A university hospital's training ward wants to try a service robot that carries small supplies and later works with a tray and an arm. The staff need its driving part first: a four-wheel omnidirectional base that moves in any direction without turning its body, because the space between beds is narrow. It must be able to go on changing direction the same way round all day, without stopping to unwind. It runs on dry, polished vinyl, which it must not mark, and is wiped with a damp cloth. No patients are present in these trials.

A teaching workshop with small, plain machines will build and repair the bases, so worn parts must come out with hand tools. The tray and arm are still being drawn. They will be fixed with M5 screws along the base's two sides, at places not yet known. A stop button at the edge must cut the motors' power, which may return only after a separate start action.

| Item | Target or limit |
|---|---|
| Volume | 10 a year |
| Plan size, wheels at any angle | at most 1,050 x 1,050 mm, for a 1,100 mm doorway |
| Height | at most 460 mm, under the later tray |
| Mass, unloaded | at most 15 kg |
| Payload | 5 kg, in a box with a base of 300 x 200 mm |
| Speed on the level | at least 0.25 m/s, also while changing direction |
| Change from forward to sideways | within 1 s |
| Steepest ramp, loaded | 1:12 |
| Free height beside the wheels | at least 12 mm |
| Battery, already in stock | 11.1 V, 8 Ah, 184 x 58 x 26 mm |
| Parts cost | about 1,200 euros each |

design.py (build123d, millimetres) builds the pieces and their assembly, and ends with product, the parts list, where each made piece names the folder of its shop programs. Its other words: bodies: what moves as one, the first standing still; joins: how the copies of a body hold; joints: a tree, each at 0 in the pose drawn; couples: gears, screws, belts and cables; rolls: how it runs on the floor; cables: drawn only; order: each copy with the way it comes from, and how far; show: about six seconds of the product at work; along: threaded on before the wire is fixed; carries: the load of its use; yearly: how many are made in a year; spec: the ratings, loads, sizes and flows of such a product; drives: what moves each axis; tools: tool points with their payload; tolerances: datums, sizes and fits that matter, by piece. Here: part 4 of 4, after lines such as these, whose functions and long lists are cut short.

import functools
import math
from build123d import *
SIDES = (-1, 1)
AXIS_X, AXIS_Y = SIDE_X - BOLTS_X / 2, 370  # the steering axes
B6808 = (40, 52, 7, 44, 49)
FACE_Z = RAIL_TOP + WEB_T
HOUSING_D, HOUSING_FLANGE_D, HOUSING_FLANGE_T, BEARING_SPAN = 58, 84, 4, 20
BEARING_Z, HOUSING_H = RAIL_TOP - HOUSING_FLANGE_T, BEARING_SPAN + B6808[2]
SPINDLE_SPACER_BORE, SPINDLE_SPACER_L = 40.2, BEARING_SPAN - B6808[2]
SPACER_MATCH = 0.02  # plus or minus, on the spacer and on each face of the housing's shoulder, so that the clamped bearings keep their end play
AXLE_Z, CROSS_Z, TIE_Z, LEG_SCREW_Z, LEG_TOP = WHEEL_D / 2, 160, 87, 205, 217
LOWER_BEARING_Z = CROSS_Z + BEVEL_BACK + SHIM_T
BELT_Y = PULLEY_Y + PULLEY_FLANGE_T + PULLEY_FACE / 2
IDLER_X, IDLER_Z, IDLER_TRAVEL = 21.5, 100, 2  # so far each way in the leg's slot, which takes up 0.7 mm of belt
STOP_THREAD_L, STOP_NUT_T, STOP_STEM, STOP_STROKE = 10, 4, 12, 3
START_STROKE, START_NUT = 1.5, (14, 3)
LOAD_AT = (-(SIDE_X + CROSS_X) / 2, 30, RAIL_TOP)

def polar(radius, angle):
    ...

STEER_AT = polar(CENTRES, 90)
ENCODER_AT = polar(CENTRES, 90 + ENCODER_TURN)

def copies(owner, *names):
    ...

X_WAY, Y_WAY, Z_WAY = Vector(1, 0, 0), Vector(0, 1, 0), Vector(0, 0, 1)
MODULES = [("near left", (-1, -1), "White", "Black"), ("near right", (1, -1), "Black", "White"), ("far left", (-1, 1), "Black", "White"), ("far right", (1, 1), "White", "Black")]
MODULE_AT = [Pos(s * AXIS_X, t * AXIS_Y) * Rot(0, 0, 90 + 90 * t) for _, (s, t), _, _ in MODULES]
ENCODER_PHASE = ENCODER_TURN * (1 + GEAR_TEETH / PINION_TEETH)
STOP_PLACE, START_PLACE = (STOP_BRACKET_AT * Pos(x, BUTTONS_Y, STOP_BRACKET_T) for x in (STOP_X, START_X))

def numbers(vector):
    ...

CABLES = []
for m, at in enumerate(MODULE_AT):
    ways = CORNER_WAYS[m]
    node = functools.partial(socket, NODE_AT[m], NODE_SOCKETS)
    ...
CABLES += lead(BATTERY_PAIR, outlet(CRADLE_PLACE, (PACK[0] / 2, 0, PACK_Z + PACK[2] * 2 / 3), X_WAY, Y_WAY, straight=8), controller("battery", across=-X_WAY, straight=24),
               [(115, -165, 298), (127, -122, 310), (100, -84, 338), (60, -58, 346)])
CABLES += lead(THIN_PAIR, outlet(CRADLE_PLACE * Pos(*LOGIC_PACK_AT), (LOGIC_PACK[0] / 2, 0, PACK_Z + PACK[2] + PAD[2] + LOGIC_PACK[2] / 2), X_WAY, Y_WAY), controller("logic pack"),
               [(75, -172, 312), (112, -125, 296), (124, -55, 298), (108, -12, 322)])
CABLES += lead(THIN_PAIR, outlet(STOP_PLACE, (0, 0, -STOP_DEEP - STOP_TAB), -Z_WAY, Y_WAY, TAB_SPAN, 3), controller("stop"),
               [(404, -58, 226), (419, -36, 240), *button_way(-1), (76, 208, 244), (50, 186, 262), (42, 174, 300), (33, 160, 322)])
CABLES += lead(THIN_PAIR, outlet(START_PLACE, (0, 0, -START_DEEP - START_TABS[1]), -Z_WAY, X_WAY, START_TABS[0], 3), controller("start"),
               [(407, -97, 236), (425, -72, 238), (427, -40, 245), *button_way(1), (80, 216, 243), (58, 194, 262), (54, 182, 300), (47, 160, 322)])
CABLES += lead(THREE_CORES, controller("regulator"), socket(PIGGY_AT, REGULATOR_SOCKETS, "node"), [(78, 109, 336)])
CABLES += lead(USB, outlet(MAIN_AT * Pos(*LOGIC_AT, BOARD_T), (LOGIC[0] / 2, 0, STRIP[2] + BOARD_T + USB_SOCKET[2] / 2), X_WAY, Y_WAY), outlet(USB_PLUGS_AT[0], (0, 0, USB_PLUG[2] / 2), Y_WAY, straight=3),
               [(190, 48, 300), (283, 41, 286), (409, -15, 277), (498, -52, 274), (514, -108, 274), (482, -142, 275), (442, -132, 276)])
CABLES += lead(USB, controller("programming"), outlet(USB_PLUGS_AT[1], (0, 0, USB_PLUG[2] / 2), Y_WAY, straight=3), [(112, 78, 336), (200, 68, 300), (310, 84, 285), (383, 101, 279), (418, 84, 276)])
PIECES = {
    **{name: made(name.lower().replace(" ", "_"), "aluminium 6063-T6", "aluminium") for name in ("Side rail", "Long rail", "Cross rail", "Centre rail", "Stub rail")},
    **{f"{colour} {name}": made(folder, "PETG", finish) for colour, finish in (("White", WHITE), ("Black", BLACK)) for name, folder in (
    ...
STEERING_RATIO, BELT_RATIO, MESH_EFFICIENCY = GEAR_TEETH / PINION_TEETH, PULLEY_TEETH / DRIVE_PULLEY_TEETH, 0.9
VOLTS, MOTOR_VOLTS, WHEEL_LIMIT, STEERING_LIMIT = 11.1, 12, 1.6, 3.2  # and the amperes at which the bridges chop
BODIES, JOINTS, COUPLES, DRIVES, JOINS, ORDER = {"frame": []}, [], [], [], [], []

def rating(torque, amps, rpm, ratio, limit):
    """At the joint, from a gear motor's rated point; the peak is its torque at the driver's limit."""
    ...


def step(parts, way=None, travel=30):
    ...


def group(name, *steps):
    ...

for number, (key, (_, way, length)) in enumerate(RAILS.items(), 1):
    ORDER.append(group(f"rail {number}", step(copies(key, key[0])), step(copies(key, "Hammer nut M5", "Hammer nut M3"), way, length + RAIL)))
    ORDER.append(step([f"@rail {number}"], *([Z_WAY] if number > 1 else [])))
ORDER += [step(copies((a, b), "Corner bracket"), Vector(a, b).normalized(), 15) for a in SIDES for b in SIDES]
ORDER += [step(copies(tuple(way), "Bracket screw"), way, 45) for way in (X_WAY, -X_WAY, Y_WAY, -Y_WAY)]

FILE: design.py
def module_product(m, name, far, colour, gear_colour):
    of = lambda *names: copies(m, *names)
    at = lambda side, *names: copies((m, side), *names)
    point = lambda *xyz: numbers((MODULE_AT[m] * Pos(*xyz)).position)
    side_way, inboard = X_WAY * -far, Y_WAY * -far
    rings = lambda side, size="608": at(side, f"{size} outer ring", f"{size} inner ring")
    both = lambda name: at("lower", name) + at("upper", name)
    ends = lambda shaft, *names: [c for s in SIDES for c in at((shaft, s), *names)]
    (plate,), (cap,), (pod,), (gear,) = of(f"{colour} plate"), of(f"{colour} cap"), of(f"{colour} pod"), of(f"{gear_colour} steering gear")
    pinions = {part: of(f"{gear_colour} {part} pinion") for part in ("motor", "encoder")}
    steering_motor = of("Steering gearbox", "Steering motor", "Steering motor encoder", "Steering motor shaft")
    drive_motor = of("Drive gearbox", "Drive motor", "Drive motor encoder", "Drive motor shaft")
    fork, steer, wheel, cross, upright, idler = (f"{name} {word}" for word in ("fork", "steering", "wheel", "cross shaft", "upright shaft", "idler"))

    BODIES[fork] = [pod, gear, *of("Spindle", "Spindle spacer", "Retainer", "Hub screw", "Flange washer", "Flange screw", "Dowel", "Door", "Door screw", "Leg tie", "Belt", "Idler screw", "Idler nut"),
                    *both("6808 inner ring"), *both("608 outer ring"), *ends("cross", "608 outer ring"), *ends("axle", "608 outer ring"),
                    *at("idler", "625 inner ring", "Hollow dowel"), *at("inner", "Idler washer"), *at("outer", "Idler washer"),
                    *[c for s in SIDES for c in at(s, "Leg", "Insert M5", "Leg bush", "Leg screw", "Tie washer", "Tie screw")]]
    BODIES[idler] = [*of("Idler"), *at("idler", "625 outer ring")]
    BODIES[wheel] = [*of("Wheel hub", "Tyre", "Wheel spacer"), *at("axle", "Hexagon shaft", "Pulley"), *ends("axle", "608 inner ring", "End washer", "End screw")]
    BODIES[cross] = [*of("Driven bevel", "Bevel spacer", "Pulley spacer"), *at("cross", "Hexagon shaft", "Drive pulley", "Set screw"), *ends("cross", "608 inner ring", "End washer", "End screw")]
    BODIES[upright] = [*of("Upright shaft", "Drive motor shaft", "Upper coupling hub", "Coupling disc", "Lower coupling hub", "Shaft collar", "Bearing sleeve", "Shim", "Driving bevel"), *[c for side in ("upper", "lower", "bevel") for c in at(side, "Set screw", "608 inner ring")]]
    JOINTS.append({"name": steer, "type": "hinge", "on": "frame", "moves": fork, "at": point(0, 0, BEARING_Z + HOUSING_H / 2), "axis": [0, 0, 1]})
    JOINTS.append({"name": wheel, "type": "hinge", "on": fork, "moves": wheel, "at": point(0, 0, AXLE_Z), "axis": [0, 1, 0]})
    JOINTS.append({"name": cross, "type": "hinge", "on": fork, "moves": cross, "at": point(0, 0, CROSS_Z), "axis": [0, 1, 0]})
    JOINTS.append({"name": upright, "type": "hinge", "on": fork, "moves": upright, "at": point(0, 0, LOWER_BEARING_Z), "axis": [0, 0, -far]})
    JOINTS.append({"name": idler, "type": "hinge", "on": fork, "moves": idler, "at": point(-IDLER_X, BELT_Y, IDLER_Z), "axis": [0, 1, 0]})
    COUPLES.append({"follows": cross, "drive": wheel, "between": at("cross", "Drive pulley") + at("axle", "Pulley"), "belt": of("Belt")[0]})
    COUPLES.append({"follows": idler, "drive": wheel, "between": of("Idler") + at("axle", "Pulley"), "belt": of("Belt")[0], "crossed": True})
    COUPLES.append({"follows": upright, "drive": cross, "ratio": 1, "between": of("Driving bevel", "Driven bevel")})
    for part, shaft, where in (("motor", "Steering motor shaft", STEER_AT), ("encoder", "Fork encoder shaft", ENCODER_AT)):
        body = f"{name} {part} pinion"
        BODIES[body] = [*pinions[part], *of(shaft), *at(part, "Pinion hub", "Hub set screw", "Pinion nut", "Pinion set screw")]
        JOINTS.append({"name": body, "type": "hinge", "on": "frame", "moves": body, "at": point(*where, FACE_Z), "axis": [0, 0, 1]})
        COUPLES.append({"follows": body, "drive": steer, "ratio": -STEERING_RATIO, "between": [*pinions[part], gear]})
    DRIVES.append({"joint": steer, "by": of("Steering gearbox", "Steering motor shaft"), **rating(1.5, 2.2, 110, STEERING_RATIO, STEERING_LIMIT)})
    DRIVES.append({"joint": wheel, "by": of("Drive gearbox", "Drive motor shaft"), **rating(0.36, 1.2, 200, BELT_RATIO, WHEEL_LIMIT), "with": steer})

    JOINS.extend([c, plate, "press"] for c in at("plate", "Insert M4", "Insert M8") + at("housing", "Insert M4"))
    JOINS.extend([c, plate, "glue"] for c in at("plate", "Plate sleeve"))
    JOINS.extend([c, *of("Bearing housing"), "press"] for c in both("6808 outer ring"))
    JOINS.extend([c, pod, "press"] for c in both("608 outer ring"))
    JOINS.extend([c, *at("axle", "Hexagon shaft"), "press"] for c in of("Wheel hub") + at("axle", "Pulley"))
    JOINS.append([*at("cross", "Drive pulley", "Hexagon shaft"), "press"])
    JOINS.append([*at("idler", "625 outer ring"), *of("Idler"), "press"])
    JOINS.extend([c, *at(s, "Leg"), "press"] for s in SIDES for c in at(s, "Insert M5") + at(("cross", s), "608 outer ring") + at(("axle", s), "608 outer ring"))
    JOINS.extend([c, pod, "glue"] for c in of("Dowel"))
    JOINS.append([*at("motor", "Pinion hub"), *pinions["motor"], "glue"])
    JOINS.extend([*of(f"{motor} tie", motor), "tie"] for motor in ("Drive motor", "Steering motor"))
    JOINS.append([*of("Tyre", "Wheel hub"), "glue"])

    def pinion_steps(part, *fitting):
        return [step(at(part, "Face screw"), -Z_WAY, 15), group(f"{name} {part} pinion", step(pinions[part]), *fitting), step([f"@{name} {part} pinion"], -Z_WAY)]

    def leg_group(s, *more):
        return group(f"{name} leg {s + 2}", step(at(s, "Leg")), step(at(s, "Insert M5"), inboard * s, 12), step(rings(("cross", s)), inboard * s, 12), step(rings(("axle", s)), inboard * s, 12), *more)

    idler_steps = [step(at("outer", "Idler washer"), inboard, 10), step(of("Idler screw"), inboard, 35), step(at("inner", "Idler washer"), -inboard, 25), step(at("idler", "Hollow dowel"), -inboard, 25),
                   group(idler, step(of("Idler")), step(rings("idler", "625"), inboard, 12)), step([f"@{idler}"], -inboard, 20), step(of("Idler nut"), -inboard, 15)]

    return [
        group(f"{name} module",
              step([plate]), step(at("plate", "Insert M4", "Plate sleeve"), Z_WAY, 12), step(at("plate", "Insert M8") + at("housing", "Insert M4"), -Z_WAY, 12),
              step(steering_motor, Z_WAY, 40), step(of("Fork encoder", "Fork encoder shaft"), Z_WAY, 40),
              *pinion_steps("motor", group(f"{name} pinion hub", step(at("motor", "Pinion hub")), step(at("motor", "Hub set screw"), side_way, 12)), step([f"@{name} pinion hub"], -Z_WAY, 22)),
              *pinion_steps("encoder", step(at("encoder", "Pinion nut"), -Z_WAY, 22)), step(at("encoder", "Pinion set screw"), Vector(polar(-far, ENCODER_PHASE)), 12),
              group(f"{name} housing", step(of("Bearing housing")), step(rings("lower", "6808"), -Z_WAY, 12)), step([f"@{name} housing"], -Z_WAY, 40), step(of("Housing screw"), -Z_WAY, 15),
              group(f"{name} pod", step([pod]), step(of("Dowel"), Z_WAY, 15), step(rings("lower"), -Z_WAY, 100), step(of("Bearing sleeve"), Z_WAY, 65), step(rings("upper"), Z_WAY, 12),
                    step([gear], Z_WAY, 20), step(of("Spindle"), Z_WAY, 10), step(of("Flange washer"), -Z_WAY, 140), step(of("Flange screw"), -Z_WAY, 165)),
              step([f"@{name} pod"], -Z_WAY, 50), step(of("Spindle spacer"), Z_WAY, 25), step(rings("upper", "6808"), Z_WAY, 12), step(of("Retainer"), Z_WAY, 20), step(of("Hub screw"), Z_WAY, 20),
              group(f"{name} shaft", step(of("Upright shaft")), step(of("Lower coupling hub"), Z_WAY, 15), step(at("lower", "Set screw"), side_way, 10)),
              step(of("Shaft collar"), Z_WAY, 45), step([f"@{name} shaft"], Z_WAY, 130), step(of("Coupling disc"), Z_WAY),
              group(f"{name} drive", step([cap]), step(of("Motor seat"), Z_WAY, 10), step(of("Motor seat screw"), Z_WAY, 10),
                    step(drive_motor, Z_WAY), step(of("Drive motor screw"), -Z_WAY), step(of("Upper coupling hub"), -Z_WAY), step(at("upper", "Set screw"), side_way, 45)),
              step([f"@{name} drive"], Z_WAY), step(of("Cap washer"), Z_WAY, 10), step(of("Cap screw"), Z_WAY, 35),
              step(of("Shim"), -Z_WAY, 95), step(of("Driving bevel"), -Z_WAY, 95), step(at("bevel", "Set screw"), side_way, 65),
              group(f"{name} wheel unit",
                    leg_group(-1), step([f"@{name} leg 1"]),
                    group(f"{name} axle", step(at("axle", "Hexagon shaft")), step(at("axle", "Pulley"), inboard),
                          group(f"{name} tyred wheel", step(of("Wheel hub")), step(of("Tyre"), inboard, 35)), step([f"@{name} tyred wheel"], -inboard, 70), step(of("Wheel spacer"), -inboard, 35)),
                    group(cross, step(at("cross", "Hexagon shaft")), step(at("cross", "Drive pulley"), inboard), step(of("Pulley spacer"), -inboard, 70), step(of("Driven bevel"), -inboard, 40),
                          step(at("cross", "Set screw"), Z_WAY, 15), step(of("Bevel spacer"), -inboard, 20)),
                    step([f"@{name} axle"], inboard, 15), step([f"@{cross}"], inboard, 15), step(of("Leg tie"), inboard, 15),
                    step(at(-1, "Tie washer") + at(("axle", -1), "End washer"), -inboard, 10), step(at(-1, "Tie screw") + at(("axle", -1), "End screw"), -inboard, 25),
                    {"put": of("Belt"), "in_place": "wound"},
                    leg_group(1, *idler_steps), step([f"@{name} leg 3"], inboard, 35),
                    step(at(1, "Tie washer") + at(("axle", 1), "End washer"), inboard, 10), step(at(1, "Tie screw") + at(("axle", 1), "End screw"), inboard, 25)),
              step([f"@{name} wheel unit"], -Z_WAY, 120),
              *[step(at(s, on_leg) + at(("cross", s), on_shaft), inboard * s, 18) for s in SIDES for on_leg, on_shaft in (("Leg bush", "End washer"), ("Leg screw", "End screw"))],
              step(of("Door"), side_way), step(of("Door screw"), side_way, 18),
              step(of("Home switch"), Z_WAY, 20), step(of("Home switch nut"), Z_WAY, 30),
              *[{"put": [tie], "in_place": "wound"} for tie in of("Drive motor tie", "Steering motor tie")]),
        step([f"@{name} module"], Z_WAY, 300), step(of("Plate washer"), Z_WAY, 10), step(of("Plate screw"), Z_WAY, 20)]


for m, (name, (_, far), colour, gear_colour) in enumerate(MODULES):
    ORDER += module_product(m, name, far, colour, gear_colour)

corners = lambda *names: [c for m in range(len(MODULES)) for c in copies(m, *names)]
main = lambda *names: copies("main", *names)
ORDER += [
    step(corners("Long tray", "Wide tray", "Board spacer") + main("Controller bar", "Cradle"), Z_WAY),
    step(corners("Tray screw") + main("Bar screw", "Cradle screw"), Z_WAY, 20),
    step(corners("Driver board", "Regulator board", "Node board"), Z_WAY), step(corners("Board screw", "Spacer screw"), Z_WAY, 20),
    group("buttons", step(main("Stop bracket")), step(main("Stop button body", "Stop button head"), Z_WAY, 45), step(main("Start button body", "Start button key"), Z_WAY),
          step(main("Stop button nut", "Start button nut"), -Z_WAY, 35)),
    step(["@buttons"], Z_WAY, 40), step(main("Stop bracket screw"), Z_WAY, 20),
    group("controller", step(main("Controller board")), step(main("Logic board", "Logic board shield"), Z_WAY), step(main("Board spacer"), Z_WAY), step(main("Regulator board"), Z_WAY),
          step(main("Spacer screw"), Z_WAY, 20), step(main("Board nut"), -Z_WAY, 10)),
    step(["@controller"], Z_WAY, 50), step(main("Board screw"), Z_WAY, 20),
    step(main("Mat"), Z_WAY), step(main("Drive battery"), Z_WAY), step(main("Pad"), Z_WAY), step(main("Logic battery"), Z_WAY), {"put": main("Strap"), "in_place": "wound"}, {"put": main("Load strap"), "in_place": "wound"},
    step(main("USB plug"), Z_WAY), *[{"put": [tie], "in_place": "wound"} for tie in main("Cable tie", "Supply tie") + copies("Side rail", "Lead tie") + copies("Long rail", "Lead tie")]]
JOINS += [[*main("Logic board", name), "solder"] for name in ("Controller board", "Logic board shield")]
# the strap closes on its own hooks and opens by hand
JOINS += [[*main("Strap", name), "tie"] for name in ("Cradle", "Drive battery")]
JOINS += [[*main("Load strap"), *copies((name, -1), name), "tie"] for name in ("Side rail", "Cross rail")]
JOINS += [[tie, other, "tie"] for tie, plug in zip(main("Cable tie"), main("USB plug")) for other in (plug, *copies(("Side rail", 1), "Side rail"))]
JOINS.append([*main("Supply tie"), *copies(("Cross rail", -1), "Cross rail"), "tie"])
JOINS += [[tie, *copies((name, 1), name), "tie"] for name in ("Side rail", "Long rail") for tie in copies(name, "Lead tie")]
JOINS.append([*main("Mat", "Cradle"), "glue"])
# one half of the pad is stuck to each pack, and the halves part by hand
JOINS += [[*main("Pad", name), "glue"] for name in ("Drive battery", "Logic battery")]

BODIES["stop button"] = main("Stop button head")
JOINTS.append({"name": "stop", "type": "slide", "on": "frame", "moves": "stop button", "at": numbers(STOP_PLACE.position), "axis": [0, 0, -1], "range": [0, STOP_STROKE],
               "holds_by": main("Stop button head", "Stop button body")})
BODIES["start button"] = main("Start button key")
JOINTS.append({"name": "start", "type": "slide", "on": "frame", "moves": "start button", "at": numbers(START_PLACE.position), "axis": [0, 0, -1], "range": [0, START_STROKE]})

steered = lambda *angles: {f"{name} steering": angle for (name, *_), angle in zip(MODULES, angles)}
SPIN = round(math.degrees(math.atan2(AXIS_X, AXIS_Y)))  # wheels square to the lines from the middle

SHOULDER_R, SPACER_R = (B6808[4] + B6808[1]) / 4, (SPINDLE_SPACER_BORE + B6808[3]) / 4
TOLERANCES = {"Bearing housing": {"features": [{"at": [SHOULDER_R, 0, z], "place": SPACER_MATCH} for z in (B6808[2], BEARING_SPAN)]},
              "Spindle spacer": {"datums": [[SPACER_R, 0, 0]], "features": [{"at": [SPACER_R, 0, SPINDLE_SPACER_L], "place": SPACER_MATCH}]}}

product = {
    "name": "Swerve base of a hospital service robot",
    "yearly": 10,
    "pieces": PIECES,
    "bodies": BODIES,
    "joins": JOINS,
    "joints": JOINTS,
    "couples": COUPLES,
    "drives": DRIVES,
    "rolls": {"along": [1, 0, 0], "wheels": [[f"{name} wheel", *copies(m, "Tyre")] for m, (name, *_) in enumerate(MODULES)]},
    "cables": CABLES,
    "order": ORDER,
    "tolerances": TOLERANCES,
    "show": [{"move": {"roll": 300}, "seconds": 1.5}, {"move": steered(90, 90, 90, 90), "seconds": 0.8}, {"move": steered(-SPIN, SPIN, SPIN, -SPIN), "seconds": 0.8},
             {"move": steered(180, 180, 180, 180), "seconds": 1.2}, {"move": steered(0, 0, 0, 0), "seconds": 1}, {"move": {"roll": 0}, "seconds": 1.5}],
    "tools": [{"on": "Side rail-1", "at": list(LOAD_AT), "payload_kg": 5}],
    "carries": [{"on": ["Side rail-1", "Cross rail-1"], "newtons": 50}],
    "spec": {"grams": 12000, "volts": VOLTS},
}
